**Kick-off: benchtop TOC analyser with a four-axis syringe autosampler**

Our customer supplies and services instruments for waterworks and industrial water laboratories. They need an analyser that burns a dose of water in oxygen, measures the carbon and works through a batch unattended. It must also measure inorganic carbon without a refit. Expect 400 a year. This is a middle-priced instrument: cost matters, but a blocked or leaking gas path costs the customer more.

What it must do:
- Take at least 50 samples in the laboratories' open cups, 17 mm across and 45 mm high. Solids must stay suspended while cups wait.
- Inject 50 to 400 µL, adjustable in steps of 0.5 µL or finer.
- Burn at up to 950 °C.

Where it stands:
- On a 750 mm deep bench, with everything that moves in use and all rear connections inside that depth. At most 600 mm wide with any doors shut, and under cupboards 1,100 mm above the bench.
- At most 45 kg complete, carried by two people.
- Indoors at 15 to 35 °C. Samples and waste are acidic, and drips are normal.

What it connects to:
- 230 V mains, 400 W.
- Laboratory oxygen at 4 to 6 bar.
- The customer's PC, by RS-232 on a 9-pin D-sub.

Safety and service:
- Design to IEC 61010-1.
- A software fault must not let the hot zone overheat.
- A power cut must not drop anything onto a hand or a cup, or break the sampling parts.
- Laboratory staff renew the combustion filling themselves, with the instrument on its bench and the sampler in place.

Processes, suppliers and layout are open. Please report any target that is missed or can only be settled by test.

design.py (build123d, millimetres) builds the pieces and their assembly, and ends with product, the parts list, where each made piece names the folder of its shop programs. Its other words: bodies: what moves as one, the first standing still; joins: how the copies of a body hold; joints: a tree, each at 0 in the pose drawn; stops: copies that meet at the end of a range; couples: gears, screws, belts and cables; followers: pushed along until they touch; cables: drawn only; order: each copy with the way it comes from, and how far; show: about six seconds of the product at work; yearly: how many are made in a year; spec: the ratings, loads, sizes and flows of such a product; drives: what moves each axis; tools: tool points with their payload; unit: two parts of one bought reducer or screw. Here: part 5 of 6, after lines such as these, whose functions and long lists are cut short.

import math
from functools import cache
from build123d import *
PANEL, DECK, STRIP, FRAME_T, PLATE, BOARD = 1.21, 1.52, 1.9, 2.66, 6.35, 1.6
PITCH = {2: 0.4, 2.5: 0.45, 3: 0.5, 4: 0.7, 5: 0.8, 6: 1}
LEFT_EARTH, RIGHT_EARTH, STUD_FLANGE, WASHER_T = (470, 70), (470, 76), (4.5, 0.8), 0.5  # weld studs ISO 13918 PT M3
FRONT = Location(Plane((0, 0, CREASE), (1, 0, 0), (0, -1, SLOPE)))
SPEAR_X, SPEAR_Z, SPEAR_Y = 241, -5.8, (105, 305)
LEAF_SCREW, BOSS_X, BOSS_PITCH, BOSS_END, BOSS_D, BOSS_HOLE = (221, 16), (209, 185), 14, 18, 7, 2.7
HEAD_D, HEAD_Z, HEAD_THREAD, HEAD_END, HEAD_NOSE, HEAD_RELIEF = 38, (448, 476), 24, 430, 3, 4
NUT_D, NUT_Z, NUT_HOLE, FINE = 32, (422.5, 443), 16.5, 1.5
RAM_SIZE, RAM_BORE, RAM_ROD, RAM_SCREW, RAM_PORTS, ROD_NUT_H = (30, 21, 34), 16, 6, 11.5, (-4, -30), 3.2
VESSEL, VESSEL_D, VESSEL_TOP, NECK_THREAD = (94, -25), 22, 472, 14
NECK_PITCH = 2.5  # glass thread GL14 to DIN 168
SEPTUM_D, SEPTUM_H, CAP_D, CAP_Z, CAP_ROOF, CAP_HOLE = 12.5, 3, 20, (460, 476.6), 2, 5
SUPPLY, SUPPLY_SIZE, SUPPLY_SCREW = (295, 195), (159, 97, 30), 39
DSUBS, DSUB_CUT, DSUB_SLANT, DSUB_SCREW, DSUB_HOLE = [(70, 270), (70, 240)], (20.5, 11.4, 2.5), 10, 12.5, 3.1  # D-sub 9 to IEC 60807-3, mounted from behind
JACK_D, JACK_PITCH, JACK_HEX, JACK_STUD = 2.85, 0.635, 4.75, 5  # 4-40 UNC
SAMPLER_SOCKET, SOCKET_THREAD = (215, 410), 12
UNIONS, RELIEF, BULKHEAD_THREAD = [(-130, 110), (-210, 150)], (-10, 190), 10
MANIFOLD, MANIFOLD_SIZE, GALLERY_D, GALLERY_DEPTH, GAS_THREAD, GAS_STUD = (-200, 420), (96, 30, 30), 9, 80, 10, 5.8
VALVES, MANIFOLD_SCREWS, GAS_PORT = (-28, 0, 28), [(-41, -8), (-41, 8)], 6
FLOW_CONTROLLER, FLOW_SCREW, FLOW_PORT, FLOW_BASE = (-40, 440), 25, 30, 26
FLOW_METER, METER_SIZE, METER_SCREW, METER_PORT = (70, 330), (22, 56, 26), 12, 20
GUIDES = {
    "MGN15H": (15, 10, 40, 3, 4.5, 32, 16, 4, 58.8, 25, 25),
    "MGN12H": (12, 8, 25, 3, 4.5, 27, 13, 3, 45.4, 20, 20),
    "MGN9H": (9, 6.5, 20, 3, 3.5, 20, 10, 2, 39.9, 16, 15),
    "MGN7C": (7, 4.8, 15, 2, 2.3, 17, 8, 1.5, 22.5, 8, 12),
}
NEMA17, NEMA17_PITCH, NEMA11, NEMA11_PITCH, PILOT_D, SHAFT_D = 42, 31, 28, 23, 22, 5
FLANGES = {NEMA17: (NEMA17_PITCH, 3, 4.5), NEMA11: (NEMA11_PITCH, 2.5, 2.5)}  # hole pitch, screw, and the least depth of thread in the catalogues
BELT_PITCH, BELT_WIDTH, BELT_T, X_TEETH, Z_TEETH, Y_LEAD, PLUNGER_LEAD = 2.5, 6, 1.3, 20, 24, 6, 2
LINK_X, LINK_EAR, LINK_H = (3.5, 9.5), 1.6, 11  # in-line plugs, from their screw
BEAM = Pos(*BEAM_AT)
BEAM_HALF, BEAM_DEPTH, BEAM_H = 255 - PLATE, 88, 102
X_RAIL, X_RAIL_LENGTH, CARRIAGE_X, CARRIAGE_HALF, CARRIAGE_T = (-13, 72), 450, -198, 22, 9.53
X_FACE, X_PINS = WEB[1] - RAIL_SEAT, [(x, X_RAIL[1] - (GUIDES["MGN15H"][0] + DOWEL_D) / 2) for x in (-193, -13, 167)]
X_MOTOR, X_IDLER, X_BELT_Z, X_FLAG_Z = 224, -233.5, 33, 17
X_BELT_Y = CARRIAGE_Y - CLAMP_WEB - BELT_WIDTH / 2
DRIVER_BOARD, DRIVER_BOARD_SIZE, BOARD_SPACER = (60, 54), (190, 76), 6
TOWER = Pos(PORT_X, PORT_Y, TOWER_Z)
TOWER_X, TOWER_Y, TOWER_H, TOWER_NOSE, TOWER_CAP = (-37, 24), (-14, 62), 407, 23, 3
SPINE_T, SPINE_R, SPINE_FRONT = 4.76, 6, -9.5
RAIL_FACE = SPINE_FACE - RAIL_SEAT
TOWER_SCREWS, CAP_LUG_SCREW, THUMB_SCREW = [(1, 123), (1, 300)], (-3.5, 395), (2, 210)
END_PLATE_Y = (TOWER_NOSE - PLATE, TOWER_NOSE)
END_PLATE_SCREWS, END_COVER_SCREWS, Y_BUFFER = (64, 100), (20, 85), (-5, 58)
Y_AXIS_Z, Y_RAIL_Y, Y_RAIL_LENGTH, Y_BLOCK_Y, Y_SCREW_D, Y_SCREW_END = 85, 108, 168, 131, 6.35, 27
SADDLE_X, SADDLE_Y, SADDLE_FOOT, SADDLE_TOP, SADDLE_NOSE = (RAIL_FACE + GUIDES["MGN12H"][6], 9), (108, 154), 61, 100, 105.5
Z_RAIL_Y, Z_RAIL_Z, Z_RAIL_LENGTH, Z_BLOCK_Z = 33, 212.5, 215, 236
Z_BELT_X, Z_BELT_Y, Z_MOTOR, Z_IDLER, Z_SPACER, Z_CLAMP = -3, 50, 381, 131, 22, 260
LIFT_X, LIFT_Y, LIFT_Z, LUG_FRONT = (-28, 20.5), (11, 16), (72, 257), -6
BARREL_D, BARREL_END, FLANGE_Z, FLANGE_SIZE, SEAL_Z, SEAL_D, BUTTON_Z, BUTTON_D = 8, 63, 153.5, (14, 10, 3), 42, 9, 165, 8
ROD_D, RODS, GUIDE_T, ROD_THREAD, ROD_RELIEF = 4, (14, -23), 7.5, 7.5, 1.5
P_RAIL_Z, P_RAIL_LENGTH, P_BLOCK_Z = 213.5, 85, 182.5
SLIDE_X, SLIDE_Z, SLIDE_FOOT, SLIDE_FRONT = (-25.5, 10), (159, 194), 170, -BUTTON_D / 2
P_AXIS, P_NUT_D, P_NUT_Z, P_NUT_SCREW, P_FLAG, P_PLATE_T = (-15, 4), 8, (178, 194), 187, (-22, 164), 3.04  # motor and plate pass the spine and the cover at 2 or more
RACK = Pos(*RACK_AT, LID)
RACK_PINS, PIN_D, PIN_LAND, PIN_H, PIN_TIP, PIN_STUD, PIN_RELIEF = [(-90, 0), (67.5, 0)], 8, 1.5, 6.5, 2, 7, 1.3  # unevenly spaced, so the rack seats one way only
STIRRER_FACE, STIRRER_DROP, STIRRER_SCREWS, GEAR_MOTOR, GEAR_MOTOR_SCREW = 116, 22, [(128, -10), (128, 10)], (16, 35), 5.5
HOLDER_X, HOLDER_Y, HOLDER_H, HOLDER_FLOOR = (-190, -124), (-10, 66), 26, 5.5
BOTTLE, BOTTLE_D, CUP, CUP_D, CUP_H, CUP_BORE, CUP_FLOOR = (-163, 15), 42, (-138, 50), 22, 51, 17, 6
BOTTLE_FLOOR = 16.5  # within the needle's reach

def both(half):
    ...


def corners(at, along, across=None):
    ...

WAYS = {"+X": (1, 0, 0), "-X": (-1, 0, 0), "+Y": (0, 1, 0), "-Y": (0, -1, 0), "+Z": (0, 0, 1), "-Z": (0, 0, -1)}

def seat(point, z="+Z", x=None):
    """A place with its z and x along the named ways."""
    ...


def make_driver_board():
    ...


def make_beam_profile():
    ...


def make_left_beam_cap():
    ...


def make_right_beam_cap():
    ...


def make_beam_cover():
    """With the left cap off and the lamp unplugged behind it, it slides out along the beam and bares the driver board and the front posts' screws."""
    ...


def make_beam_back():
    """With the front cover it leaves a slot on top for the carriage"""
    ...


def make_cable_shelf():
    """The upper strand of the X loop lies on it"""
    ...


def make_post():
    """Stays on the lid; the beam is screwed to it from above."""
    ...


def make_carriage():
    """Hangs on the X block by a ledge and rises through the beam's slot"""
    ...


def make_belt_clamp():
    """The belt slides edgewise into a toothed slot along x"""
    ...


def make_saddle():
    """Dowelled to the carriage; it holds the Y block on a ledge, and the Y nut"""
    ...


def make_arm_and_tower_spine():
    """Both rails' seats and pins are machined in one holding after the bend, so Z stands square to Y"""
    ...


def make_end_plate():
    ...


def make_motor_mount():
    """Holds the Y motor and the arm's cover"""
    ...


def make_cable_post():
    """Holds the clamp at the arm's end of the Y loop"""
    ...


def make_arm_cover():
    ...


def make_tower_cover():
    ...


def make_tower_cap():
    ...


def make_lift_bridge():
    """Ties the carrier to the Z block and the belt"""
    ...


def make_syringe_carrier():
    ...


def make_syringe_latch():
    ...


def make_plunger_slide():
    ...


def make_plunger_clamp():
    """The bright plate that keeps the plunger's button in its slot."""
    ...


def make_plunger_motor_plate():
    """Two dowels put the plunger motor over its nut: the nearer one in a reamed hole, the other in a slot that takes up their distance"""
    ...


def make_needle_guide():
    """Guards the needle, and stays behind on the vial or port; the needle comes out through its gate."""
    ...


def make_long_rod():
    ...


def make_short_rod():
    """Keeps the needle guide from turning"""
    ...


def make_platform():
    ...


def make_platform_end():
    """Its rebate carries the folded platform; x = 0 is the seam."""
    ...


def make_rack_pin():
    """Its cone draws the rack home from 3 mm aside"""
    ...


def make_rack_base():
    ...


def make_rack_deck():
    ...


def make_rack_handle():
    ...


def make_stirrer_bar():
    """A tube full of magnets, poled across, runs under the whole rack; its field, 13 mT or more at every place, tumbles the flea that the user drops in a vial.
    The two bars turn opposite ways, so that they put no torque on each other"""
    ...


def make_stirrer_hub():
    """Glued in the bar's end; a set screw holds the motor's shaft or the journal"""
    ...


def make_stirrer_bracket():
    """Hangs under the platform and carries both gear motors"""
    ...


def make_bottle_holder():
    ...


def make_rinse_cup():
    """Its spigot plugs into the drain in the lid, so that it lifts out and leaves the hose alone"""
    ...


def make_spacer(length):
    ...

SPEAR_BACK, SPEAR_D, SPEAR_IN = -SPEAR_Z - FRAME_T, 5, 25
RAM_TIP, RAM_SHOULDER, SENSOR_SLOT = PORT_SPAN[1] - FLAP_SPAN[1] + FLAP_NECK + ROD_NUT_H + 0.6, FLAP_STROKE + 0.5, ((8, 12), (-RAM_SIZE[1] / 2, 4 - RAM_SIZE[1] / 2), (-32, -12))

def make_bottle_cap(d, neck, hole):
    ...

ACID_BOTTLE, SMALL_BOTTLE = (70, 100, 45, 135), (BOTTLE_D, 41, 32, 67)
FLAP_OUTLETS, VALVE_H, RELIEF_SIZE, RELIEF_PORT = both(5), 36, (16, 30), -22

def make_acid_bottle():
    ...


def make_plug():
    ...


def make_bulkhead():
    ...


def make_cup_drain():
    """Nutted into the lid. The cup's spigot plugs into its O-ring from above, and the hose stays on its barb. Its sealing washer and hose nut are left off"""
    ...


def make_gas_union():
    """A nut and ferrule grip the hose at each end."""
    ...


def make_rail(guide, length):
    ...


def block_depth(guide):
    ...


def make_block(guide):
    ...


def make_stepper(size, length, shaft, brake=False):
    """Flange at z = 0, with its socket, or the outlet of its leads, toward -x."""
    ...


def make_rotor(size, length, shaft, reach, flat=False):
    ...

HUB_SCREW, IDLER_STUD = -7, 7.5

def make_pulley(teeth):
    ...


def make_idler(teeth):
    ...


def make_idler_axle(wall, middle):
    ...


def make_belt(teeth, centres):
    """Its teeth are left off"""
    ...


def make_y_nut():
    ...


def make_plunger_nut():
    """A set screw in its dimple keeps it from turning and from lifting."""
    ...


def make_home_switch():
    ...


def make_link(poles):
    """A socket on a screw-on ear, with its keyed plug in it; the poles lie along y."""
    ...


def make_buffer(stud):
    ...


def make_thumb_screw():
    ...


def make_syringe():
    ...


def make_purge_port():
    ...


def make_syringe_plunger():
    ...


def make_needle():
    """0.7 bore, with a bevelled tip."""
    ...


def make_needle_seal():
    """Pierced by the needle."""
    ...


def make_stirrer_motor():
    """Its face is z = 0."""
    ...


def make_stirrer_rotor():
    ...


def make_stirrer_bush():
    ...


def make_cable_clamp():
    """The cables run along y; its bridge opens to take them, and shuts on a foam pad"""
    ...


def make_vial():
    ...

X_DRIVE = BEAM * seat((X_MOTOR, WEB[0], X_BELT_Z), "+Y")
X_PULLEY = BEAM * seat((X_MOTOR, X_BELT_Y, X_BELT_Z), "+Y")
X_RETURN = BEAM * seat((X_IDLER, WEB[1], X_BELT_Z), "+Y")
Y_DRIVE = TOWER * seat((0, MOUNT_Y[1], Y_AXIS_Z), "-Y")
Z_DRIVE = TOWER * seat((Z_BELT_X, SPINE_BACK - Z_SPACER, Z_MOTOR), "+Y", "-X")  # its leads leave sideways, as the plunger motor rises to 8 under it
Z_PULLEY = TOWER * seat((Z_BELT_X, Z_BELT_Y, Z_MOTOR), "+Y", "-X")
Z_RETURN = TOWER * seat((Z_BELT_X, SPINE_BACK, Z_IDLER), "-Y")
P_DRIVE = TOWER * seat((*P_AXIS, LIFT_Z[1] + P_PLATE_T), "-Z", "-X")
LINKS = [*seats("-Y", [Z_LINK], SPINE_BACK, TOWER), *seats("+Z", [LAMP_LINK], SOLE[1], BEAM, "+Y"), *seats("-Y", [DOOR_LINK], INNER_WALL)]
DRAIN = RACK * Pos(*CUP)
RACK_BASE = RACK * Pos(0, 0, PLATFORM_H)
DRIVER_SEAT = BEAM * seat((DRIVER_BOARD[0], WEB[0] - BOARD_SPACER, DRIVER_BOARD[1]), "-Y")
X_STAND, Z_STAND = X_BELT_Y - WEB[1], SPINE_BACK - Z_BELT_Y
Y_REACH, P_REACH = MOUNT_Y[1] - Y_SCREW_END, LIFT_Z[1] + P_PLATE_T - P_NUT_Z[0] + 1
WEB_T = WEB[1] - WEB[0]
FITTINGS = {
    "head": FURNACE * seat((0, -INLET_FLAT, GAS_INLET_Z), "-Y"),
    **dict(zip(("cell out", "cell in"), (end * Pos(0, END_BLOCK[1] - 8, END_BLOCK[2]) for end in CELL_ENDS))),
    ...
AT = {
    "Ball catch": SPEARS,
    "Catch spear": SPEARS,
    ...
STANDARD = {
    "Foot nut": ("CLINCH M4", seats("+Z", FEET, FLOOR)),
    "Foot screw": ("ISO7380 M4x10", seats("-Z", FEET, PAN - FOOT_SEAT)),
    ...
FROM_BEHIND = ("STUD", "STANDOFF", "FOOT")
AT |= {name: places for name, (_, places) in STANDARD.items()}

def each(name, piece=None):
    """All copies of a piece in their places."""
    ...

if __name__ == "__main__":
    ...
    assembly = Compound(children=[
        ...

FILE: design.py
        *each("Sampler plug", make_plug()),  # Sampler plug
        *each("Bulkhead", make_bulkhead()),  # Bulkhead
        *each("Gas union", make_gas_union()),  # Gas union
        *each("Post", make_post()),  # Post
        BEAM * make_beam_profile(),  # Beam profile-1
        BEAM * Pos(-BEAM_HALF - PLATE, 0) * make_left_beam_cap(),  # Left beam cap-1
        BEAM * Pos(BEAM_HALF, 0) * make_right_beam_cap(),  # Right beam cap-1
        BEAM * make_beam_cover(),  # Beam cover-1
        BEAM * make_beam_back(),  # Beam back-1
        BEAM * make_cable_shelf(),  # Cable shelf-1
        *each("Cable clamp", make_cable_clamp()),  # Cable clamp
        *each("Board spacer", make_spacer(BOARD_SPACER)),  # Board spacer
        DRIVER_SEAT * make_driver_board(),  # Driver board-1
        *each("Lamp plug", make_link(2)),  # Lamp plug
        BEAM * seat((X_RAIL[0], X_FACE, X_RAIL[1]), "+Y") * make_rail("MGN15H", X_RAIL_LENGTH),  # X rail-1
        BEAM * seat((CARRIAGE_X, X_FACE, X_RAIL[1]), "+Y") * make_block("MGN15H"),  # X block-1
        X_DRIVE * make_stepper(NEMA17, 40, SHAFT_D),  # X motor-1
        X_DRIVE * make_rotor(NEMA17, 40, SHAFT_D, 23, True),  # X rotor-1
        X_PULLEY * make_pulley(X_TEETH),  # X pulley-1
        X_RETURN * make_idler_axle(WEB_T, X_STAND),  # X idler axle-1
        X_RETURN * Pos(0, 0, X_STAND) * make_idler(X_TEETH),  # X idler-1
        BEAM * seat(((X_MOTOR + X_IDLER) / 2, X_BELT_Y, X_BELT_Z), "+Y") * make_belt(X_TEETH, X_MOTOR - X_IDLER),  # X belt-1
        BEAM * make_carriage(),  # Carriage-1
        *each("Belt clamp", make_belt_clamp()),  # Belt clamp
        *each("Home switch", make_home_switch()),  # Home switch
        *each("Buffer", make_buffer(True)),  # Buffer
        TOWER * make_saddle(),  # Saddle-1
        TOWER * make_arm_and_tower_spine(),  # Arm and tower spine-1
        TOWER * make_end_plate(),  # End plate-1
        TOWER * make_motor_mount(),  # Motor mount-1
        TOWER * make_cable_post(),  # Cable post-1
        TOWER * make_arm_cover(),  # Arm cover-1
        TOWER * make_tower_cover(),  # Tower cover-1
        TOWER * make_tower_cap(),  # Tower cap-1
        TOWER * seat((TOWER_X[0], *THUMB_SCREW), "-X") * make_thumb_screw(),  # Thumb screw-1
        TOWER * seat((RAIL_FACE, Y_RAIL_Y, Y_AXIS_Z), "+X") * make_rail("MGN12H", Y_RAIL_LENGTH),  # Y rail-1

        TOWER * seat((RAIL_FACE, Y_BLOCK_Y, Y_AXIS_Z), "+X") * make_block("MGN12H"),  # Y block-1
        Y_DRIVE * make_stepper(NEMA17, 40, Y_SCREW_D),  # Y motor-1
        Y_DRIVE * make_rotor(NEMA17, 40, Y_SCREW_D, Y_REACH),  # Y lead screw-1
        TOWER * seat((0, SADDLE_Y[0], Y_AXIS_Z), "-Y") * make_y_nut(),  # Y nut-1
        TOWER * seat((Y_BUFFER[0], END_PLATE_Y[1], Y_BUFFER[1]), "+Y") * make_buffer(False),  # Y buffer-1
        TOWER * seat((RAIL_FACE, Z_RAIL_Y, Z_RAIL_Z), "+X", "+Z") * make_rail("MGN9H", Z_RAIL_LENGTH),  # Z rail-1
        TOWER * seat((RAIL_FACE, Z_RAIL_Y, Z_BLOCK_Z), "+X", "+Z") * make_block("MGN9H"),  # Z block-1
        Z_DRIVE * make_stepper(NEMA17, 34, SHAFT_D, True),  # Z motor-1
        Z_DRIVE * make_rotor(NEMA17, 34, SHAFT_D, 20, True),  # Z rotor-1
        LINKS[0] * make_link(9),  # Z plug-1
        *each("Motor spacer", make_spacer(Z_SPACER)),  # Motor spacer
        Z_PULLEY * make_pulley(Z_TEETH),  # Z pulley-1
        Z_RETURN * make_idler_axle(SPINE_T, Z_STAND),  # Z idler axle-1
        Z_RETURN * Pos(0, 0, Z_STAND) * make_idler(Z_TEETH),  # Z idler-1
        TOWER * seat((Z_BELT_X, Z_BELT_Y, (Z_MOTOR + Z_IDLER) / 2), "+Y", "+Z") * make_belt(Z_TEETH, Z_MOTOR - Z_IDLER),  # Z belt-1
        TOWER * make_lift_bridge(),  # Lift bridge-1
        TOWER * make_syringe_carrier(),  # Syringe carrier-1
        TOWER * Pos(0, -BARREL_D / 2) * make_syringe_latch(),  # Syringe latch-1
        TOWER * seat((0, LIFT_Y[0], P_RAIL_Z), "-Y", "+Z") * make_rail("MGN7C", P_RAIL_LENGTH),  # Plunger rail-1
        TOWER * seat((0, LIFT_Y[0], P_BLOCK_Z), "-Y", "+Z") * make_block("MGN7C"),  # Plunger block-1
        TOWER * make_plunger_slide(),  # Plunger slide-1
        TOWER * Pos(0, SLIDE_FRONT) * make_plunger_clamp(),  # Plunger clamp-1
        TOWER * Pos(0, 0, LIFT_Z[1]) * make_plunger_motor_plate(),  # Plunger motor plate-1
        P_DRIVE * make_stepper(NEMA11, 32, SHAFT_D),  # Plunger motor-1
        P_DRIVE * make_rotor(NEMA11, 32, SHAFT_D, P_REACH),  # Plunger lead screw-1
        TOWER * Pos(*P_AXIS, P_NUT_Z[0] + 2) * make_plunger_nut(),  # Plunger nut-1
        TOWER * make_syringe(),  # Syringe-1
        TOWER * make_purge_port(),  # Syringe port-1
        TOWER * make_syringe_plunger(),  # Syringe plunger-1
        TOWER * make_needle(),  # Needle-1
        TOWER * make_needle_seal(),  # Needle seal-1
        TOWER * make_needle_guide(),  # Needle guide-1
        TOWER * Pos(RODS[0], 0, GUIDE_T) * make_long_rod(),  # Long rod-1
        TOWER * Pos(RODS[1], 0, GUIDE_T) * make_short_rod(),  # Short rod-1
        RACK * make_platform(),  # Platform-1
        *each("Platform end", make_platform_end()),  # Platform end
        *each("Rack pin", make_rack_pin()),  # Rack pin
        RACK * make_stirrer_bracket(),  # Stirrer bracket-1
        *each("Stirrer motor", make_stirrer_motor()),  # Stirrer motor
        *each("Stirrer rotor", make_stirrer_rotor()),  # Stirrer rotor
        *each("Stirrer bar", make_stirrer_bar()),  # Stirrer bar
        *each("Stirrer hub", make_stirrer_hub()),  # Stirrer hub
        *each("Stirrer bush", make_stirrer_bush()),  # Stirrer bush
        RACK_BASE * make_rack_base(),  # Rack base-1
        *each("Rack deck", make_rack_deck()),  # Rack deck
        *each("Rack handle", make_rack_handle()),  # Rack handle
        *each("Vial", make_vial()),  # Vial
        RACK * make_bottle_holder(),  # Bottle holder-1
        RACK * Pos(*BOTTLE, BOTTLE_FLOOR) * make_acid_bottle(),  # Acid bottle-1
        RACK * Pos(*BOTTLE, BOTTLE_FLOOR + SMALL_BOTTLE[3]) * make_bottle_cap(41, SMALL_BOTTLE[2], 11),  # Acid cap-1
        RACK * Pos(*CUP, HOLDER_FLOOR) * make_rinse_cup(),  # Rinse cup-1
        DRAIN * make_cup_drain(),  # Cup drain-1
        *each("Foot nut"),  # Foot nut
        *each("Foot screw"),  # Foot screw
        *each("Pan nut"),  # Pan nut
        *each("Lid nut"),  # Lid nut
        *each("Inner wall nut"),  # Inner wall nut
        *each("Partition nut"),  # Partition nut
        *each("Rear wall nut"),  # Rear wall nut
        *each("Leg nut"),  # Leg nut
        *each("Lower shelf nut"),  # Lower shelf nut
        *each("Upper shelf nut"),  # Upper shelf nut
        *each("Carrier nut"),  # Carrier nut
        *each("Wall screw"),  # Wall screw
        *each("Left wall stud"),  # Left wall stud
        *each("Right wall stud"),  # Right wall stud
        *each("Blank washer"),  # Blank washer
        *each("Blank nut"),  # Blank nut
        *each("Wall earth nut"),  # Wall earth nut
        *each("Floor screw"),  # Floor screw
        *each("Lid screw"),  # Lid screw
        *each("Frame screw"),  # Frame screw
        *each("Catch screw"),  # Catch screw
        *each("Door screw"),  # Door screw
        *each("Door magnet"),  # Door magnet
        *each("Shelf screw"),  # Shelf screw
        *each("Rest nut"),  # Rest nut
        *each("Rest screw"),  # Rest screw
        *each("Furnace screw"),  # Furnace screw
        *each("Probe screw"),  # Probe screw
        *each("Terminal screw"),  # Terminal screw
        *each("Jacket stud"),  # Jacket stud
        *each("Jacket earth nut"),  # Jacket earth nut
        *each("Stay nut"),  # Stay nut
        *each("Stay screw"),  # Stay screw
        *each("Bracket screw"),  # Bracket screw
        *each("Head screw"),  # Head screw
        *each("Port screw"),  # Port screw
        *each("Tube seal"),  # Tube seal
        *each("Flap seal"),  # Flap seal
        *each("Cylinder screw"),  # Cylinder screw
        *each("Rod nut"),  # Rod nut
        *each("Carrier screw"),  # Carrier screw
        *each("Cooler screw"),  # Cooler screw
        *each("Sink screw"),  # Sink screw
        *each("Cooler fan screw"),  # Cooler fan screw
        *each("Vessel screw"),  # Vessel screw
        *each("Coil clip screw"),  # Coil clip screw
        *each("Trap clip screw"),  # Trap clip screw
        *each("Pump screw"),  # Pump screw
        *each("Lamp standoff"),  # Lamp standoff
        *each("Lamp board screw"),  # Lamp board screw
        *each("Controller standoff"),  # Controller standoff
        *each("Controller screw"),  # Controller screw
        *each("Supply screw"),  # Supply screw
        *each("Relay screw"),  # Relay screw
        *each("Fan screw"),  # Fan screw
        *each("Fan nut"),  # Fan nut
        *each("Inlet screw"),  # Inlet screw
        *each("Earth stud"),  # Earth stud
        *each("Earth nut"),  # Earth nut
        *each("Earth bar stud"),  # Earth bar stud
        *each("Earth bar nut"),  # Earth bar nut
        *each("Socket nut"),  # Socket nut
        *each("Bulkhead nut"),  # Bulkhead nut
        *each("Unit screw"),  # Unit screw
        *each("Cell seal"),  # Cell seal
        *each("Module screw"),  # Module screw
        *each("Post screw"),  # Post screw
        *each("Beam screw"),  # Beam screw
        *each("Bonding screw"),  # Bonding screw
        *each("Bonding nut"),  # Bonding nut
        *each("X rail pin"),  # X rail pin
        *each("Arm rail pin"),  # Arm rail pin
        *each("Saddle pin"),  # Saddle pin
        *each("Cable clamp screw"),  # Cable clamp screw
        *each("Cable post screw"),  # Cable post screw
        *each("Deck screw"),  # Deck screw
        *each("Holder screw"),  # Holder screw
        *each("Beam cap screw"),  # Beam cap screw
        *each("Beam cover screw"),  # Beam cover screw
        *each("Plug screw"),  # Plug screw
        *each("Beam back screw"),  # Beam back screw
        *each("Driver board screw"),  # Driver board screw
        *each("X rail screw"),  # X rail screw
        *each("X motor screw"),  # X motor screw
        *each("X block screw"),  # X block screw
        *each("Pulley screw"),  # Pulley screw
        *each("Idler nut"),  # Idler nut
        *each("Clamp screw"),  # Clamp screw
        *each("Switch screw"),  # Switch screw
        *each("X flag"),  # X flag
        *each("Y flag"),  # Y flag
        *each("Z flag"),  # Z flag
        *each("Plunger flag"),  # Plunger flag
        *each("Saddle screw"),  # Saddle screw
        *each("Y rail screw"),  # Y rail screw
        *each("Y block screw"),  # Y block screw
        *each("Y nut screw"),  # Y nut screw
        *each("Y motor screw"),  # Y motor screw
        *each("Mount screw"),  # Mount screw
        *each("End plate screw"),  # End plate screw
        *each("Buffer screw"),  # Buffer screw
        *each("Y pad"),  # Y pad
        *each("Arm cover screw"),  # Arm cover screw
        *each("Tower screw"),  # Tower screw
        *each("Tower cap screw"),  # Tower cap screw
        *each("Z rail screw"),  # Z rail screw
        *each("Z motor screw"),  # Z motor screw
        *each("Z block screw"),  # Z block screw
        *each("Bridge screw"),  # Bridge screw
        *each("Bridge pin"),  # Bridge pin
        *each("Motor plate pin"),  # Motor plate pin
        *each("Plunger rail screw"),  # Plunger rail screw
        *each("Plunger block screw"),  # Plunger block screw
        *each("Plunger nut screw"),  # Plunger nut screw
        *each("Plunger motor screw"),  # Plunger motor screw
        *each("Motor plate screw"),  # Motor plate screw
        *each("Plunger clamp screw"),  # Plunger clamp screw
        *each("Latch screw"),  # Latch screw
        *each("Flange ring"),  # Flange ring
        *each("Button ring"),  # Button ring
        *each("Rod clip"),  # Rod clip
        *each("Platform screw"),  # Platform screw
        *each("Corner screw"),  # Corner screw
        *each("Drain seal"),  # Drain seal
        *each("Rack pin nut"),  # Rack pin nut
        *each("Stirrer standoff"),  # Stirrer standoff
        *each("Stirrer screw"),  # Stirrer screw
        *each("Stirrer motor screw"),  # Stirrer motor screw
        *each("Stirrer journal"),  # Stirrer journal
        *each("Stirrer set screw"),  # Stirrer set screw
        *each("Stirrer magnet"),  # Stirrer magnet
    ])


# ================================================================ The product
WHITE, BLACK = "#f4f4f2 paint", "#17171a paint"
STEEL, GALVANISED, STAINLESS, BENT_ALU, CUT_ALU, EXTRUDED = "steel DC01", "galvanised steel DX51D", "stainless steel 304", "aluminium 5052-H32", "aluminium 6061-T6", "aluminium 6063-T6"


def thread(male, d, start, end, pitch=None, at=(0, 0)):
    """Along z, or between two points."""
    ends = [list(e) if isinstance(e, tuple) else [*at, e] for e in (start, end)]
    return {"male": male, "d": d, "pitch": pitch or PITCH[d], "from": ends[0], "to": ends[1]}


def tapped(d, spots, start, end):
    return [thread(False, d, start, end, at=spot) for spot in spots]


def ported(spots, face):
    return tapped(5, spots, face, face - GAS_PORT)


def made(material, finish, *names, **more):
    return {name: {"folder": name.lower().replace(" ", "_"), "material": material, "finish": finish, **more} for name in names}


def bought(name, material, finish, grams=None, threads=None, **more):
    return {"bought": name, "material": material, "finish": finish, **({"grams": grams} if grams else {}), **({"threads": threads} if threads else {}), **more}


def stepper(motor, rotor, name, size, grams):
    pitch, screw, depth = FLANGES[size]
    return {motor: bought(name, "steel", "blackened steel", grams[0], tapped(screw, corners((0, 0), pitch), 0, -depth)), rotor: bought(name, "steel", "steel", grams[1])}


def ball_guide(axis, guide, length):
    name, top = f"miniature ball guide {guide}, rail {length} mm", GUIDES[guide][6]
    return {f"{axis} rail": bought(name, "steel", "steel"), f"{axis} block": bought(name, "steel", "steel", threads=tapped(GUIDES[guide][3], corners((0, 0), *GUIDES[guide][9:]), top, top - block_depth(guide)))}


def belt_drive(axis, teeth, centres, wall):
    idler = f"toothed idler T2.5, {teeth} teeth, on two ball bearings, with M5 stud"
    return {
        f"{axis} pulley": bought(f"toothed pulley T2.5, {teeth} teeth, bore 5", "aluminium", "aluminium", threads=[thread(False, 3, (7, 0, HUB_SCREW), (SHAFT_D / 2, 0, HUB_SCREW))]),
        f"{axis} idler": bought(idler, "aluminium", "aluminium"),
        f"{axis} idler axle": bought(idler, "steel", "steel", threads=[thread(True, 5, 0, -wall - IDLER_STUD)]),
        f"{axis} belt": bought(f"toothed belt T2.5 x 6, polyurethane on steel cord, welded endless, {round(2 * centres / BELT_PITCH + teeth)} teeth", "rubber", "#2b2622 rubber"),
    }


Y_UNIT = "lead screw stepper NEMA 17, 1.8 deg, 1.2 A, 0.4 N m, screw 6.35 with 6 mm lead, fixed bearing and preloaded polymer nut"
P_UNIT = "lead screw stepper NEMA 11, 1.8 deg, 0.67 A, 0.06 N m, screw Tr5 x 2 and polymer nut"
OXYGEN_CLEAN = "cleaned for oxygen, FKM seals, no lubricant but PFPE"
CATCH_UNIT, RAM_UNIT = "push-in ball catch, with round spear 5 on a screw-on plate", f"compact air cylinder, double-acting, bore 16, stroke 10, ports M5, with reed switch 24 V, {OXYGEN_CLEAN}"
DRAIN_UNIT = "PVDF bulkhead M10 x 1 with sealing washer, O-ring socket for a 5 spigot, and barb with nut for 4 x 6 hose"
SYRINGE_UNIT, STIRRER_UNIT = "gas-tight syringe 500 uL, 60 mm scale, with side port", "DC gear motor 16 x 35, 24 V 2 W, 300 rpm, 0.04 N m"
STANDARD_LOOKS = {"ISO7380": {"finish": "stainless steel"}, "ISO10642": {"finish": "stainless steel"}, "ORING": {"material": "rubber FKM"}}
HEATER_UNIT = "tube heater, FeCrAl wire in ceramic fibre, 230 V 300 W, muffle bore 29, rated 1100 C, with thermal fuse on its shell"
Z_UNIT = "stepper motor NEMA 17 x 34, 1.8 deg, 1.2 A, 0.28 N m, with power-off brake 24 V 5 W, 0.14 N m, and flying leads"
PROBE_UNIT = "sheathed thermocouple type K, 1.5 x 100, with flange and closed alumina sleeve 4 x 2"
VALVE_STUD = [thread(True, GAS_THREAD, 0, -GAS_STUD, 1)]

PIECES = {
    **made(STEEL, WHITE, "Lid", "Lid rib", "Left wall", "Right wall", "Rear wall", "Blank", "Furnace cover"),
    **made("structural steel S355", WHITE, "Front frame"),
    **made(STEEL, BLACK, "Floor pan", "Inner wall"),
    **made(GALVANISED, "zinc steel", "Partition", "Furnace leg", "Furnace shelf", "Furnace stay", "Carrier plate"),
    **made("ABS V0", "#f7f7f5 plastic", "Left door", "Right door"),
    **made("acrylic", "#d5191f plastic", "Left insert", "Right insert"),
    **made(STAINLESS, "stainless steel", "Furnace jacket", "Head bracket", "Port flap", "Plunger clamp", "Plunger motor plate", "Rack base", "Rack deck", "Rack handle"),
    **made(STAINLESS, "stainless steel", "Furnace head", threads=[thread(True, HEAD_THREAD, HEAD_END + HEAD_NOSE, HEAD_Z[0] - HEAD_RELIEF, FINE)]),
    **made("stainless steel 303", "stainless steel", "Union nut", threads=[thread(False, HEAD_THREAD, NUT_Z[1], HEAD_END, FINE)]),
    **made("stainless steel 303", "stainless steel", "Long rod", "Short rod", threads=[thread(True, 3, -ROD_RELIEF, -ROD_THREAD)]),
    **made("stainless steel 303", "stainless steel", "Rack pin", threads=[thread(True, 4, -PIN_RELIEF, -PIN_STUD)]),
    **made("PTFE", "#f4f4f2 plastic", "Flap seat", "Port nozzle"),
    **made("PVDF", "#e6e4cf plastic", "Needle guide", threads=tapped(3, [(x, 0) for x in RODS], GUIDE_T, 0)),
    **made("PVDF", "#f4f4f2 plastic", "Bottle holder"),
    **made("acetal (POM)", "#141416 plastic", "Syringe latch"),
    **made("HDPE", "#3c3d40 plastic", "Rinse cup"),
    **made("PA12", "#2a2a2c plastic", "Belt clamp"),
    **made(CUT_ALU, "aluminium", "Cooling block", "Infrared cell", "Cell block", "Carriage", "Saddle", "End plate", "Motor mount", "Cable post", "Lift bridge", "Stirrer bar", "Stirrer hub"),
    **made(CUT_ALU, "#c4c7cc anodised aluminium", "Gas manifold"),
    **made(CUT_ALU, "#141416 anodised aluminium", "Syringe carrier", "Plunger slide"),
    **made(CUT_ALU, "#3a3b3e anodised aluminium", "Post"),
    **made(CUT_ALU, WHITE, "Port block", "Left beam cap", "Right beam cap", "Tower cap", "Platform end"),
    **made(EXTRUDED, "aluminium", "Beam profile"),
    **made(EXTRUDED, "#141416 anodised aluminium", "Heat sink"),
    **made(BENT_ALU, WHITE, "Beam cover", "Beam back", "Cable shelf", "Arm cover", "Tower cover", "Platform", "Arm and tower spine"),
    **made(BENT_ALU, "aluminium", "Stirrer bracket"),
    **made("FR4", "green", "Controller board", "Driver board", "Lamp board"),
    **made("stainless steel 303", "stainless steel", "Pressure ring"),
    **made(GALVANISED, "zinc steel", "Tube rest"),
    **{name: {"bought": catalogue, **STANDARD_LOOKS.get(catalogue.split()[0], {})} for name, (catalogue, _) in STANDARD.items()},
    **dict.fromkeys(("Left wall stud", "Right wall stud", "Jacket stud"), bought("weld stud ISO 13918 PT M3 x 6", "steel", "steel", threads=[thread(True, 3, STUD_FLANGE[1], 6)])),
    **{name: bought(f"slotted spring pin ISO 8752 {STANDARD[name][0].split()[1]}", "steel", "blackened steel") for name in ("X flag", "Y flag", "Z flag", "Plunger flag")},
    "Vessel screw": {"bought": STANDARD["Vessel screw"][0], "material": "PA6", "finish": "white plastic"},  # nylon, as it bears on glass
    "Sink screw": {"bought": STANDARD["Sink screw"][0], "material": "stainless steel", "finish": "stainless steel"},  # a poor path for heat
    "Buffer screw": {"bought": STANDARD["Buffer screw"][0], "finish": "blackened steel"},
    "Plunger clamp screw": {"bought": STANDARD["Plunger clamp screw"][0], "finish": "stainless steel"},
    "Beam cover screw": bought("countersunk screw ISO 14581 M2.5 x 8", "stainless steel", "stainless steel", threads=[thread(True, 2.5, -1.25, -8)]),
    "Stirrer magnet": bought("NdFeB rod magnet 10 x 50, poled across", "steel", "nickel"),
    "Stirrer bush": bought("oiled sintered bronze bush 3 x 6 x 4", "phosphor bronze", "bronze"),
    "Cable clamp": bought("screw-on clamp for flat cables to 9 wide, with foam pad", "plastic", "black plastic"),
    "Foot": bought("rubber foot 38 x 14 with steel washer", "rubber", "black rubber"),
    "Grommet": bought("rubber grommet 20 x 16", "rubber", "black rubber"),
    "Ball catch": bought(CATCH_UNIT, "steel", "nickel", threads=[thread(False, 3, (SPEAR_X - LEAF_SCREW[0], SPEAR_BACK, z), (SPEAR_X - LEAF_SCREW[0], -5, z)) for z in both(LEAF_SCREW[1])]),
    "Catch spear": bought(CATCH_UNIT, "steel", "nickel"),
    "Lamp": bought("panel LED lamp, green, 24 V 10 mA", "plastic", "#27d21f plastic"),
    "Flap switch": bought("panel push button M12, normally open, 24 V", "plastic", "black plastic", threads=[thread(True, SOCKET_THREAD, 0, -12, 1)]),
    "Heater": bought(HEATER_UNIT, "ceramic", "#b9a58a plastic", 70),
    "Insulation": bought(HEATER_UNIT, "ceramic", "#ece6d8 plastic", 480),  # 1.6 L of formed fibre at 0.3 g/cm3
    "Thermocouple": bought(PROBE_UNIT, "stainless steel", "stainless steel"),
    "Probe sleeve": bought(PROBE_UNIT, "ceramic", "#ece6d8 plastic"),
    "Terminal block": bought("covered steatite terminal block, two poles, 230 V 10 A, with strain relief", "ceramic", "#ece6d8 plastic"),
    "Combustion tube": bought("quartz combustion tube 16 x 320 with ball joint 13", "glass", "clear"),
    "Quartz wool": bought("quartz wool plug", "ceramic", "white plastic", 0.8),
    "Catalyst": bought("platinum catalyst on alumina, bed 40 mm", "ceramic", "#4b4b4e plastic", 6),
    "Mat roll": bought("high-temperature mat, rolled 13 x 20", "ceramic", "white plastic", 1.2),
    "Flap cylinder": bought(RAM_UNIT, "aluminium", "aluminium", threads=[thread(False, 5, (0, -RAM_SIZE[1] / 2, z), (0, GAS_PORT - RAM_SIZE[1] / 2, z)) for z in RAM_PORTS]),
    "Flap sensor": bought(RAM_UNIT, "plastic", "black plastic"),
    "Piston rod": bought(RAM_UNIT, "steel", "steel", threads=[thread(True, 4, RAM_SHOULDER, RAM_TIP)]),
    "Gas fitting": bought("push-in fitting M5 for 3.2 hose, 10 bar, cleaned for oxygen, with inner hexagon and sealing ring", "brass", "nickel", threads=[thread(True, 5, 0, -5.5)]),
    "Thumb screw": bought("knurled thumb screw M4 x 5.5", "brass", "chrome", threads=[thread(True, 4, 0, -5.5)]),
    "Fork clamp": bought("fork clamp for ball joint 13, with knurled screw", "stainless steel", "stainless steel"),
    "Condensing coil": bought("borosilicate condensing coil with sump and socket 13", "glass", "clear"),
    "Condensate vessel": bought("borosilicate condensate vessel 22 x 240 with dip tube, frit and screw neck", "glass", "clear", threads=[thread(True, NECK_THREAD, VESSEL_TOP - 14, VESSEL_TOP, NECK_PITCH)]),
    "Septum cap": bought("screw cap GL14 with aperture", "plastic", "white plastic", threads=[thread(False, NECK_THREAD, CAP_Z[0], VESSEL_TOP + 1.5, NECK_PITCH)]),
    "Septum": bought("silicone septum 12.5 x 3", "silicone", "#b5482f rubber"),
    "Coil clip": bought("pipe clip 7", "plastic", "black plastic", flexible=True),
    "Trap clip": bought("pipe clip 16", "plastic", "black plastic", flexible=True),
    "Cooler spacer": bought("nylon spacer 6 x 3.2 x 10", "plastic", "white plastic"),
    "Board spacer": bought("nylon spacer 6 x 3.2 x 6", "plastic", "white plastic"),
    "Motor spacer": bought("aluminium spacer 6 x 3.2 x 22", "aluminium", "aluminium"),
    "Cooler lagging": bought("self-adhesive closed-cell foam tape, 6 mm", "foam", "black rubber"),
    "Peltier element": bought("Peltier element 40 x 40, 24 V 20 W, with thermistor", "ceramic", "white plastic", 22),
    "Cooler fan": bought("fan 60 x 15, 24 V 1.5 W", "plastic", "black plastic", 40),
    "Case fan": bought("fan 80 x 25, 24 V 2 W", "plastic", "black plastic", 85),
    "Pump": bought("peristaltic pump with gear motor, 24 V 4 W", "plastic", "#27467d plastic", 170),
    "Drain pump": bought("two-channel peristaltic pump with gear motor, 24 V 4 W", "plastic", "#27467d plastic", 195),
    "Aerosol filter": bought("in-line aerosol filter 28 x 40", "plastic", "white plastic"),
    "Water stop": bought("in-line membrane water stop 30", "plastic", "#e3c23b plastic"),
    "Halogen trap": bought("glass U-tube 16 with copper and brass wool and screw caps", "glass", "#b87a4b glass", 95),
    "Drip tray": bought("polypropylene laboratory tray 150 x 100", "plastic", "#9a9da1 plastic"),
    "Reagent bottle": bought("laboratory bottle 250 mL, GL45", "glass", "clear", threads=[thread(True, ACID_BOTTLE[2], ACID_BOTTLE[3] - 11, ACID_BOTTLE[3], 4)]),
    "Reagent cap": bought("screw cap GL45 with hose hole", "plastic", "#2d5fb0 plastic", threads=[thread(False, ACID_BOTTLE[2], -13, 0, 4)]),
    "Acid bottle": bought("dark laboratory bottle 40 mL, GL32", "glass", "#505154 plastic", threads=[thread(True, SMALL_BOTTLE[2], SMALL_BOTTLE[3] - 11, SMALL_BOTTLE[3], 4)]),
    "Acid cap": bought("screw cap GL32 with aperture", "plastic", "black plastic", threads=[thread(False, SMALL_BOTTLE[2], -13, 0, 4)]),
    "Gas valve": bought(f"screw-in solenoid valve 3/2, M10 x 1, 24 V 2 W, with sealing ring, {OXYGEN_CLEAN}", "brass", "black plastic", 70, VALVE_STUD + ported([(0, 0)], VALVE_H)),
    "Flap valve": bought(f"screw-in solenoid valve 5/2, bistable, two coils, M10 x 1, 24 V 2 W, with sealing ring, {OXYGEN_CLEAN}", "brass", "black plastic", 90, VALVE_STUD + ported([(x, 0) for x in FLAP_OUTLETS], VALVE_H)),
    "Regulator": bought(f"screw-in pressure regulator with pressure sensor, M10 x 1, 6 bar in, 4 bar out, with sealing ring, {OXYGEN_CLEAN}", "brass", "nickel", 150, VALVE_STUD + ported([(0, 0)], VALVE_H)),
    "Flow controller": bought(f"mass flow controller 500 mL/min, 24 V 3 W, {OXYGEN_CLEAN}", "aluminium", "#2d5fb0 paint", 330, tapped(4, [(x, 0) for x in both(FLOW_SCREW)], 0, 9) + ported([(x, 0) for x in both(FLOW_PORT)], FLOW_BASE)),
    "Flow meter": bought("mass flow meter 1 L/min, 5 V 0.1 W", "plastic", "black plastic", 35, tapped(4, [(0, y) for y in both(METER_SCREW)], 0, 9) + ported([(0, y) for y in both(METER_PORT)], METER_SIZE[2])),
    "Relief valve": bought("in-line relief valve for oxygen, opens at 0.5 bar, 10 L/min, ports M5, vent M10 x 1", "brass", "nickel",
                           threads=[thread(True, BULKHEAD_THREAD, 0, 10, 1), *[thread(False, 5, (0, y, RELIEF_PORT), (0, y - math.copysign(GAS_PORT, y), RELIEF_PORT)) for y in both(RELIEF_SIZE[0] / 2)]]),
    "Cell window": bought("calcium fluoride window 20 x 2", "glass", "clear"),
    "Infrared source": bought("pulsed infrared source with reflector, 24 V 3 W", "aluminium", "blackened steel"),
    "Infrared sensor": bought("pyroelectric sensor with 4.27 um filter, lens and amplifier, 5 V", "aluminium", "aluminium"),
    "Power supply": bought("enclosed power supply 230 V to 24 V 150 W", "aluminium", "zinc steel", 480, tapped(3, [(x, 0) for x in both(SUPPLY_SCREW)], 0, 5)),
    "Heater relay": bought("solid-state relay 230 V 10 A, input 24 V, with terminal cover", "plastic", "black plastic", 90),
    "Safety relay": bought("two-pole flange power relay 230 V 16 A, coil 24 V, with terminal cover", "plastic", "#c9cbce plastic", 90),
    "Mains inlet": bought("IEC 60320 C14 inlet with two-pole switch, fuse 4 A and filter, 230 V", "plastic", "black plastic", 70),
    "Earth bar": bought("brass earth bar, 10 screw terminals for 2.5 mm2", "brass", "brass"),
    "Interface socket": bought("D-sub 9 panel socket with 4-40 nuts", "steel", "nickel", 8, [thread(False, JACK_D, 0, -4, JACK_PITCH, (x, 0)) for x in both(DSUB_SCREW)]),
    "Jack post": bought("D-sub jack post 4-40 UNC, hexagon 4.75 x 4.75", "brass", "nickel", threads=[thread(True, JACK_D, 0, -JACK_STUD, JACK_PITCH), thread(False, JACK_D, JACK_HEX, 1, JACK_PITCH)]),
    "Z plug": bought("keyed plug and socket, 9 poles at 2.0, 2 A, with screw-on ear", "plastic", "white plastic"),
    "Lamp plug": bought("keyed plug and socket, 2 poles at 2.0, 2 A, with screw-on ear", "plastic", "white plastic"),
    "Cup drain": bought(DRAIN_UNIT, "plastic", "white plastic", threads=[thread(True, BULKHEAD_THREAD, 0, -20, 1)]),
    "Drain seal": bought(DRAIN_UNIT, "rubber FKM", "black rubber"),
    "Sampler socket": bought("M12 panel socket, 5 poles, 24 V 4 A", "brass", "nickel", 14, [thread(True, SOCKET_THREAD, 0, -12, 1), thread(True, SOCKET_THREAD, 3, 12, 1)]),
    "Sampler plug": bought("M12 cable plug, 5 poles, keyed", "plastic", "black plastic", threads=[thread(False, SOCKET_THREAD, 4, 12, 1)]),
    "Bulkhead": bought("barbed PVDF bulkhead hose union M10 x 1, for hose of 4 bore", "plastic", "white plastic", threads=[thread(True, BULKHEAD_THREAD, 0, -12, 1)]),
    "Gas union": bought("bulkhead compression union M10 x 1 with ferrules, 20 bar, cleaned for oxygen", "stainless steel", "stainless steel", threads=[thread(True, BULKHEAD_THREAD, 0, -12, 1)]),
    **ball_guide("X", "MGN15H", X_RAIL_LENGTH), **ball_guide("Y", "MGN12H", Y_RAIL_LENGTH), **ball_guide("Z", "MGN9H", Z_RAIL_LENGTH), **ball_guide("Plunger", "MGN7C", P_RAIL_LENGTH),
    **stepper("X motor", "X rotor", "stepper motor NEMA 17 x 40, 1.8 deg, 1.2 A, 0.42 N m", NEMA17, (220, 60)),
    **stepper("Y motor", "Y lead screw", Y_UNIT, NEMA17, (220, 100)),
    **stepper("Z motor", "Z rotor", Z_UNIT, NEMA17, (235, 48)),
    **stepper("Plunger motor", "Plunger lead screw", P_UNIT, NEMA11, (85, 35)),
    "Y nut": bought(Y_UNIT, "plastic", "#d9cfa8 plastic"),
    "Plunger nut": bought(P_UNIT, "plastic", "#d9cfa8 plastic"),
    **belt_drive("X", X_TEETH, X_MOTOR - X_IDLER, WEB_T), **belt_drive("Z", Z_TEETH, Z_MOTOR - Z_IDLER, SPINE_T),
    "Home switch": bought("slotted optical switch 5 V, slot 4", "plastic", "black plastic"),
    "Buffer": bought("rubber buffer 8 x 9.5 with M3 stud", "rubber", "black rubber", threads=[thread(True, 3, 0, -4.5)]),
    "Y buffer": bought("rubber buffer 8 x 9.5 with M3 nut", "rubber", "black rubber", threads=[thread(False, 3, 0, 5.5)]),
    "Syringe": bought(SYRINGE_UNIT, "glass", "#b9bcc4 glass", threads=[thread(True, 4, BARREL_END, BARREL_END - 6)]),
    "Syringe port": bought(SYRINGE_UNIT, "brass", "brass"),
    "Syringe plunger": bought(SYRINGE_UNIT, "stainless steel", "stainless steel"),
    "Needle": bought("stainless needle 50 mm, bore 0.7, with screw-on PEEK hub", "plastic", "#ddd3a0 plastic", threads=[thread(False, 4, BARREL_END, BARREL_END - 6)]),
    "Needle seal": bought("needle septum 9 x 3", "silicone", "#2fa83c rubber"),
    "Stirrer motor": bought(STIRRER_UNIT, "steel", "zinc steel", 22, tapped(2, [(0, y) for y in both(GEAR_MOTOR_SCREW)], 0, -4)),
    "Stirrer rotor": bought(STIRRER_UNIT, "steel", "steel", 8),
    "Vial": bought("open glass sample cup 17 x 45, 8 mL to the brim", "glass", "clear"),
}


def copies(*names):
    """A piece's name stands for all its copies, a copy's or group's name for itself."""
    return [copy for name in names for copy in ([f"{name}-{k + 1}" for k in range(len(AT.get(name, [0])))] if name in PIECES else [name])]


def some(name, *numbers):
    return [f"{name}-{k}" for k in numbers]


def fittings(*names):
    return some("Gas fitting", *[list(FITTINGS).index(name) + 1 for name in names])


def cable_clamp(number):
    return some("Cable clamp", number) + some("Cable clamp screw", number)


def magnets(bar):
    return some("Stirrer magnet", *range(4 * bar - 3, 4 * bar + 1))


def xyz(place, *offset):
    return [round(v, 3) for v in (place * Pos(*(offset or (0, 0, 0)))).position]


def axis_of(place):
    return [round(v, 5) + 0 for v in place.z_axis.direction]


def put(names, way=None, travel=60, **more):
    names = copies(*([names] if isinstance(names, str) else names))
    return [{"put": names, **({"from": list(WAYS.get(way, way) if isinstance(way, str) else way), "travel": travel} if way else {}), **more}]


def fit(*names, travel=None):
    """Steps that bring these parts in along their own axes."""
    steps = []
    for name in names:
        ways = {}
        for copy in copies(name):
            piece, _, number = copy.rpartition("-")
            catalogue = STANDARD.get(piece, [""])[0]
            way = [-v + 0 if catalogue.startswith(FROM_BEHIND) else v for v in axis_of(AT[piece][int(number) - 1])]
            ways.setdefault(tuple(way), []).append(copy)
        length = float(catalogue.split("x")[-1]) if "x" in catalogue else 8
        steps += [{"put": group, "from": list(way), "travel": travel or max(length + 4, 12)} for way, group in ways.items()]
    return steps


def group(name, *steps):
    return [{"group": name, "steps": [step for part in steps for step in part]}]


OUT, IN = axis_of(FRONT), [-v + 0 for v in axis_of(FRONT)]

ORDER = [step for part in (
    put("Floor pan"), fit("Foot nut", "Pan nut", "Earth stud-2", "Earth nut-2"), put("Foot", "-Z"), fit("Foot screw"),
    group("gas box", put("Gas manifold"), fit("Gas valve", "Flap valve"), put("Regulator", "+X"), fit(*fittings("purge", "oxygen", "open", "shut", "regulator"))),
    put("@gas box", "+Z"), put(["Flow controller", "Flow meter"], "+Z"),
    group("detector", put("Infrared cell"), fit("Cell seal"), put("Cell block-1", "-Y"), put("Cell block-2", "+Y"), fit("Cell window"), put("Infrared source", "-Y"), put("Infrared sensor", "+Y"),
          fit("Module screw", *fittings("cell in", "cell out"))),
    put("@detector", "+Z"), fit("Unit screw", *fittings("flow in", "flow out", "meter in", "meter out")),
    group("cooler", put("Carrier plate"), fit("Carrier nut", "Cooler spacer"), put("Cooling block", "+X"), fit("Cooler screw"), put("Cooler lagging", in_place="wound"), put("Peltier element", "+X"), put("Heat sink", "+X"), fit("Sink screw", travel=40),
          put("Cooler fan", "+X"), fit("Cooler fan screw", "Coil clip", "Coil clip screw"), put("Condensing coil", "+X", 180)),
    group("upper shelf", put("Furnace shelf-2"), fit("Upper shelf nut")),
    group("jacket", put("Furnace jacket"), fit("Jacket stud", "Jacket earth nut")),
    group("rear leg", put("Furnace leg-1"), fit(*some("Leg nut", 1, 2), "Earth stud-6", "Earth nut-6")), group("front leg", put("Furnace leg-2"), fit(*some("Leg nut", 3, 4))),
    group("rest", put("Tube rest"), fit("Rest nut")),
    group("furnace", put("Furnace shelf-1"), fit("Lower shelf nut", "Earth stud-7", "Earth nut-7"), put(["Heater", "Insulation"], "+Z"), put("Terminal block", "-Z"), fit("Terminal screw"), put("@jacket", "+Z", 230), put("@upper shelf", "+Z"),
          put("@rear leg", "+Y"), put("@front leg", "-Y"), fit("Shelf screw"), *[put([f"Thermocouple-{k}", f"Probe sleeve-{k}"], "-Z", 110) for k in (1, 2)], fit("Probe screw"),
          put("@rest", "-Z", 130), fit("Rest screw"), put("@cooler", "+X", 90), fit("Carrier screw")),
    put("@furnace", "+Z", 100), fit("Furnace screw"),
    group("partition", put("Partition"), fit("Partition nut", "Earth stud-5", "Earth nut-5", "Controller standoff", *some("Grommet", 5, 6, 7, 8)), put("Controller board", "+X"), fit("Controller screw"), put("Power supply", "+X"), fit("Supply screw"),
          put(["Heater relay", "Safety relay"], "+X"), fit("Relay screw")),
    group("inner wall", put("Inner wall"), fit("Inner wall nut", "Earth stud-4", "Earth nut-4", "Lamp standoff", *some("Grommet", 1, 2, 3, 4)), put("Lamp board", "+Y"), fit("Lamp board screw"), fit("Pump", "Drain pump", travel=60),
          fit("Pump screw", "Trap clip", "Trap clip screw"), put(["Aerosol filter", "Water stop", "Halogen trap"], "-Y"), put("Lamp plug-2", "-Y"), fit("Plug screw-3")),
    put("@inner wall", "+Z", 480), fit(*some("Floor screw", 1, 2, 3), travel=45), put("@partition", "+Y", 340), fit(*some("Floor screw", 4, 5), travel=45),
    group("stay", put("Furnace stay"), fit("Stay nut")), put("@stay", path=[[0, 0, 5], [0, 25, 0], [0, 0, 80]]), fit("Stay screw"),
    group("relief", put("Relief valve"), fit(*fittings("relief in", "relief out"))),
    group("rear wall", put("Rear wall"), fit("Rear wall nut", "Earth stud-1", "Earth nut-1", "Earth bar stud"), put("Earth bar", "-Y"), fit("Earth bar nut", "Case fan", "Fan screw", "Fan nut"),
          put("Mains inlet", "+Y"), fit("Inlet screw"), put("Interface socket", "-Y"), fit("Jack post"),
          put("@relief", "-Y"), fit("Sampler socket-1", "Socket nut-1", "Bulkhead", "Gas union", *some("Bulkhead nut", *range(1, 10)), travel=25)),
    put("@rear wall", "+Y"), fit(*some("Floor screw", 6, 7, 8), travel=45),
    put("Drip tray", "+Z"), put("Reagent bottle", "+Z"), put("Reagent cap", "+Z"),
    *[group(f"bar {k}", put(f"Stirrer bar-{k}"), put(f"Stirrer hub-{k + 2}", "-X"), *[put(magnet, "+X", 215) for magnet in magnets(k)], put(f"Stirrer hub-{k}", "+X"), fit(f"Stirrer journal-{k}", f"Stirrer set screw-{k + 2}")) for k in (1, 2)],
    group("stirrer", put("Stirrer bracket"), *[put([f"Stirrer motor-{k}", f"Stirrer rotor-{k}"], "+X") for k in (1, 2)], fit("Stirrer motor screw"), put("@bar 1", "-X"), put("@bar 2", "-X"), fit(*some("Stirrer set screw", 1, 2))),
    group("bearing end", put("Platform end-1"), fit("Stirrer bush", travel=20)),
    group("platform", put("Platform"), fit("Rack pin", "Rack pin nut", "Stirrer standoff", "Grommet-9"), put("@stirrer", "-Z"), fit("Stirrer screw"), put("@bearing end", "-X"), put("Platform end-2", "+X"), fit("Platform screw", "Corner screw")),
    group("lid", put("Lid"), fit("Lid nut", "Earth stud-3"), put("Lid rib", "-Z"), fit("Earth nut-3"), put("Flap switch", "+Z"), fit("Socket nut-3", travel=25), put(["Cup drain", "Drain seal"], "+Z"), fit("Bulkhead nut-10", travel=35),
          put("@platform", "+Z"), put(["Bottle holder", "Post"], "+Z"), fit("Deck screw", "Holder screw"), fit("Post screw", travel=40)),
    put("@lid", "+Z"), fit("Lid screw"),
    # The glass goes in through the hatch, the way that it comes out for service; the vessel's four hoses are pushed on above the lid
    put("Condensate vessel", "+Z", 240), fit("Vessel screw"), put("Septum", "+Z"), put("Septum cap", "+Z"),
    group("flap drive", put(["Flap cylinder", "Piston rod", "Flap sensor"]), fit(*fittings("rod side", "piston side"), *some("Rod nut", 1, 2)), put("Port flap", "+Z")),
    group("port", put("Port block"), fit("Flap seal-2", travel=30), put("Port nozzle", "-Z"), put("@flap drive", "+Y", 70), fit("Cylinder screw")),
    group("head", put("Head bracket"), put("Furnace head", "+Z"), fit("Head screw", *fittings("head"), "Flap seal-1"), put("Flap seat", "+Z"), put("@port", "+Z"), fit("Port screw"),
          group("tube", put("Combustion tube"), put("Quartz wool", "+Z", 215), put("Catalyst", "+Z", 215), put("Mat roll", "+Z", 215)), put("@tube", "-Z"),
          put("Tube seal", "-Z", 320), put("Pressure ring", "-Z", 320), put("Union nut", "-Z", 320)),
    put("@head", "+Z", 340), fit("Bracket screw"), put("Fork clamp", "-X", 70), put("Furnace cover", "+Z", 35),
    group("X drive", put(["X motor", "X rotor"]), put("X pulley", "+Y"), fit("Pulley screw-1")),
    group("carriage", put("Carriage"), fit("X flag", "Saddle pin", "Belt clamp-1", *some("Clamp screw", 1, 2), *cable_clamp(2))),
    group("bonding", put("Bonding screw"), put("Bonding nut", "+Z", 15)),
    group("beam", put("Beam profile"), fit("X rail pin"), put("X rail", "+Y"), fit("X rail screw"), put("X block", "-X", 100), fit("Home switch-1", "Switch screw-1", *some("Buffer", 1, 2, 3, 4), *cable_clamp(1)),
          put("@X drive", "-Y"), fit("X motor screw"), put(["X idler axle", "X idler"], "+Y"), fit("Idler nut-1"), put("X belt", in_place="wound"), put("@carriage", "+Y"), fit("X block screw", "Board spacer"),
          put("Driver board", "-Y"), fit("Driver board screw"), put("Lamp plug-1", "+Z"), fit("Plug screw-2"), put("Right beam cap", "+X"), fit(*some("Beam cap screw", 4, 5, 6)), put("@bonding", "-Z", 15)),
    put("@beam", "+Z", 100), fit("Beam screw", travel=110),
    group("slide", put("Plunger slide"), fit("Plunger flag"), put("Plunger nut", "+Z"), fit("Plunger nut screw")),
    group("plunger drive", put("Plunger motor plate"), put(["Plunger motor", "Plunger lead screw"], "+Z", 100), fit("Plunger motor screw")),
    group("syringe", put(["Syringe", "Syringe port", "Syringe plunger"]), put(["Flange ring", "Button ring"], in_place="threaded"), put("Needle", "-Z"), put("Needle seal", "-Z")),
    group("guide", put("Needle guide"), put(["Long rod", "Short rod"], "+Z")),
    group("lift", put("Syringe carrier"), fit("Bridge pin", "Motor plate pin"), put("Plunger rail", "-Y"), fit("Plunger rail screw"), put("Plunger block", "+Z", 100), fit("Home switch-4", "Switch screw-4"), put("@slide", "-Y"), fit("Plunger block screw"),
          put("@plunger drive", "+Z", 100), fit("Motor plate screw"), put("Lift bridge", "+Y"), fit("Bridge screw", "Z flag", *cable_clamp(6)),
          put("@syringe", "-Y"), put(["Syringe latch", "Plunger clamp"], "-Y"), fit("Latch screw", "Plunger clamp screw"), put("@guide", "-Z", 170), put("Rod clip", "-Y", 20)),
    group("Z drive", put(["Z motor", "Z rotor"]), put("Z pulley", "+Y"), fit("Pulley screw-2")),
    group("saddle", put("Saddle"), fit("Y flag"), put("Y nut", "-Y"), fit("Y nut screw", *cable_clamp(3))),
    group("Y drive", put("Motor mount"), put("Cable post", "-Y"), fit("Cable post screw"), put(["Y motor", "Y lead screw"], "+Y", 190), fit("Y motor screw", "Y pad", *cable_clamp(4))),
    # The Z belt goes round its wheels before the motor is screwed on; its clamp is pushed on from the front, and screwed to the lift through the spine's flange
    group("arm", put("Arm and tower spine"), fit("Arm rail pin"), put("Y rail", "+X"), fit("Y rail screw"), put("Y block", "+Y", 100), put("Z rail", "+X"), fit("Z rail screw"), put("Z block", "+Z", 200),
          fit(*some("Home switch", 2, 3), *some("Switch screw", 2, 3), *some("Buffer", 5, 6), *cable_clamp(5)), put("@saddle", "+X"), fit("Y block screw"),
          put("End plate", "+X"), fit("End plate screw"), put("Y buffer", "+Y", 12), fit("Buffer screw"), put(["Z idler axle", "Z idler"], "-Y"), fit("Idler nut-2"), put("Z plug", "-Y"), fit("Plug screw-1", "Motor spacer"),
          put("@Z drive", "-Y"), put("Z belt", in_place="wound"), fit("Z motor screw"), put("Belt clamp-2", "-Y", aside={"Z block-1": [0, 0, -20]}), put("@lift", path=[[3, 0, 0], [0, -80, 0]]), fit("Z block screw", travel=60), fit(*some("Clamp screw", 3, 4), travel=25)),
    put("@arm", "+Z", 80), fit("Saddle screw"), put("@Y drive", "+Y", 190), fit("Mount screw"),
    # The beam stays open until all leads are plugged into the driver board; the lamp is plugged in last, through the left end
    group("beam back", put("Beam back"), put("Cable shelf", "-Y"), fit("Sampler socket-2", "Socket nut-2", "Grommet-10", travel=20)), put("@beam back", "+Y"), fit("Beam back screw"),
    group("beam cover", put("Beam cover"), fit("Lamp-2", travel=20)), put("@beam cover", "-X", 520), fit("Beam cover screw"), put("Left beam cap", "-X"), fit(*some("Beam cap screw", 1, 2, 3)),
    put("Arm cover", "+Y", 230), fit("Arm cover screw"),
    put("Tower cap", "+Z"), put("Tower cover", "-Y", 90), fit("Tower screw", "Tower cap screw"), put("Thumb screw", "-X"), fit("Sampler plug"),
    group("left door", put("Left door"), put("Left insert", OUT), fit("Lamp-1", travel=20), fit("Door magnet-1"), put(some("Catch spear", 1, 2), IN), fit(*some("Door screw", *range(1, 9)), travel=50)),
    group("right door", put("Right door"), put("Right insert", OUT), fit("Door magnet-2"), put(some("Catch spear", 3, 4), IN), fit(*some("Door screw", *range(9, 17)), travel=50)),
    group("front", put("Front frame"), put("Ball catch", IN), fit("Catch screw"), put("@left door", OUT), put("@right door", OUT)),
    put("@front", "-Y", 150), fit("Frame screw"),
    group("left wall", put("Left wall"), fit("Left wall stud"), put("Blank", "+X"), fit("Blank washer", "Blank nut", "Wall earth nut-1")),
    group("right wall", put("Right wall"), fit("Right wall stud", "Wall earth nut-2")),
    put("@left wall", "-X"), put("@right wall", "+X"), fit("Wall screw"),
    group("rack", put("Rack handle"), put("Rack deck-2", "-Z", 30), put("Rack deck-1", "-Z", 30), put("Rack base", "-Z", 30)),
    put("@rack", "+Z"), put("Vial", "+Z"), put(["Acid bottle", "Rinse cup"], "+Z"), put("Acid cap", "+Z"),
) for step in part]


def joins(kind, *pairs):
    """Each copy of the first name is joined to the copy of the second."""
    return [[copy, copies(other)[0], kind] for names, other in pairs for copy in copies(*([names] if isinstance(names, str) else names))]


def hinge(name, on, place, **more):
    return {"name": name, "type": "hinge", "on": on, "moves": name, "at": xyz(place), "axis": axis_of(place), **more}


def slide(name, on, moves, at, way, travel, **more):
    return {"name": name, "type": "slide", "on": on, "moves": moves, "at": at, "axis": list(WAYS[way]), "range": list(travel), **more}


# ================================================================ Hoses and cables
HOSE_D, LEAD_D, THIN_LEAD_D, WIRE_D, FLAT_D, PLUG_H = 3.2, 4, 3.2, 2.8, 1, 7  # a lead has two to six cores in one sheath, a wire one
HOSE_LOOK, FLAT_LOOK = "#e9e9e2 plastic", "#d8d2b8 plastic"
LINK_MIDDLE, Z_LEAD, P_SOCKET = sum(LINK_X) / 2, (NEMA17 + LEAD_D + 0.5) / 2, (P_AXIS[0] + NEMA11 / 2 + 3, P_AXIS[1], LIFT_Z[1] + P_PLATE_T + 26.5)
BROWN, BLUE, EARTHED = "#6b4226 plastic", "#2d5fb0 plastic", "#9fc131 plastic"
HOT_BROWN, HOT_BLUE, HOT_EARTHED = "#6b4226 rubber", "#2d5fb0 rubber", "#9fc131 rubber"  # silicone wire rated 180 C, for heater, lower shelf and jacket


def cable(d, finish, *runs):
    """Straight runs, each a body and its corners, joined by bends."""
    marks = [(body, Vector(*corner)) for body, *path in runs for corner in path]
    ways = [b - a for (_, a), (_, b) in zip(marks, marks[1:])]
    through = [(*marks[0], ways[0])]
    for (body, corner), before, after in zip(marks[1:], ways, ways[1:]):
        back = min(max(4 * d, 10) * math.tan(math.radians(before.get_angle(after)) / 2), 0.49 * before.length, 0.49 * after.length)
        through += [(body, corner - before.normalized() * back, before), (body, corner + after.normalized() * back, after)] if back > 0.5 else [(body, corner, after)]
    through.append((*marks[-1], ways[-1]))
    return {"d": d, "finish": finish, "through": [[body, [round(v, 2) for v in at], [round(v, 3) + 0 for v in way.normalized()]] for body, at, way in through]}


def hose(*path, d=HOSE_D):
    return cable(d, HOSE_LOOK, ("frame", *path))


def lead(*path, d=LEAD_D, finish="#55585c plastic"):
    return cable(d, finish, ("frame", *path))


def wire(colour, *path):
    return cable(WIRE_D, colour, ("frame", *path))


def along(place, start, end, x=0, y=0):
    """Two points on a line along the place's z."""
    return [xyz(place, x, y, start), xyz(place, x, y, end)]


def within(frame, *path):
    return [xyz(frame, *corner) for corner in path]
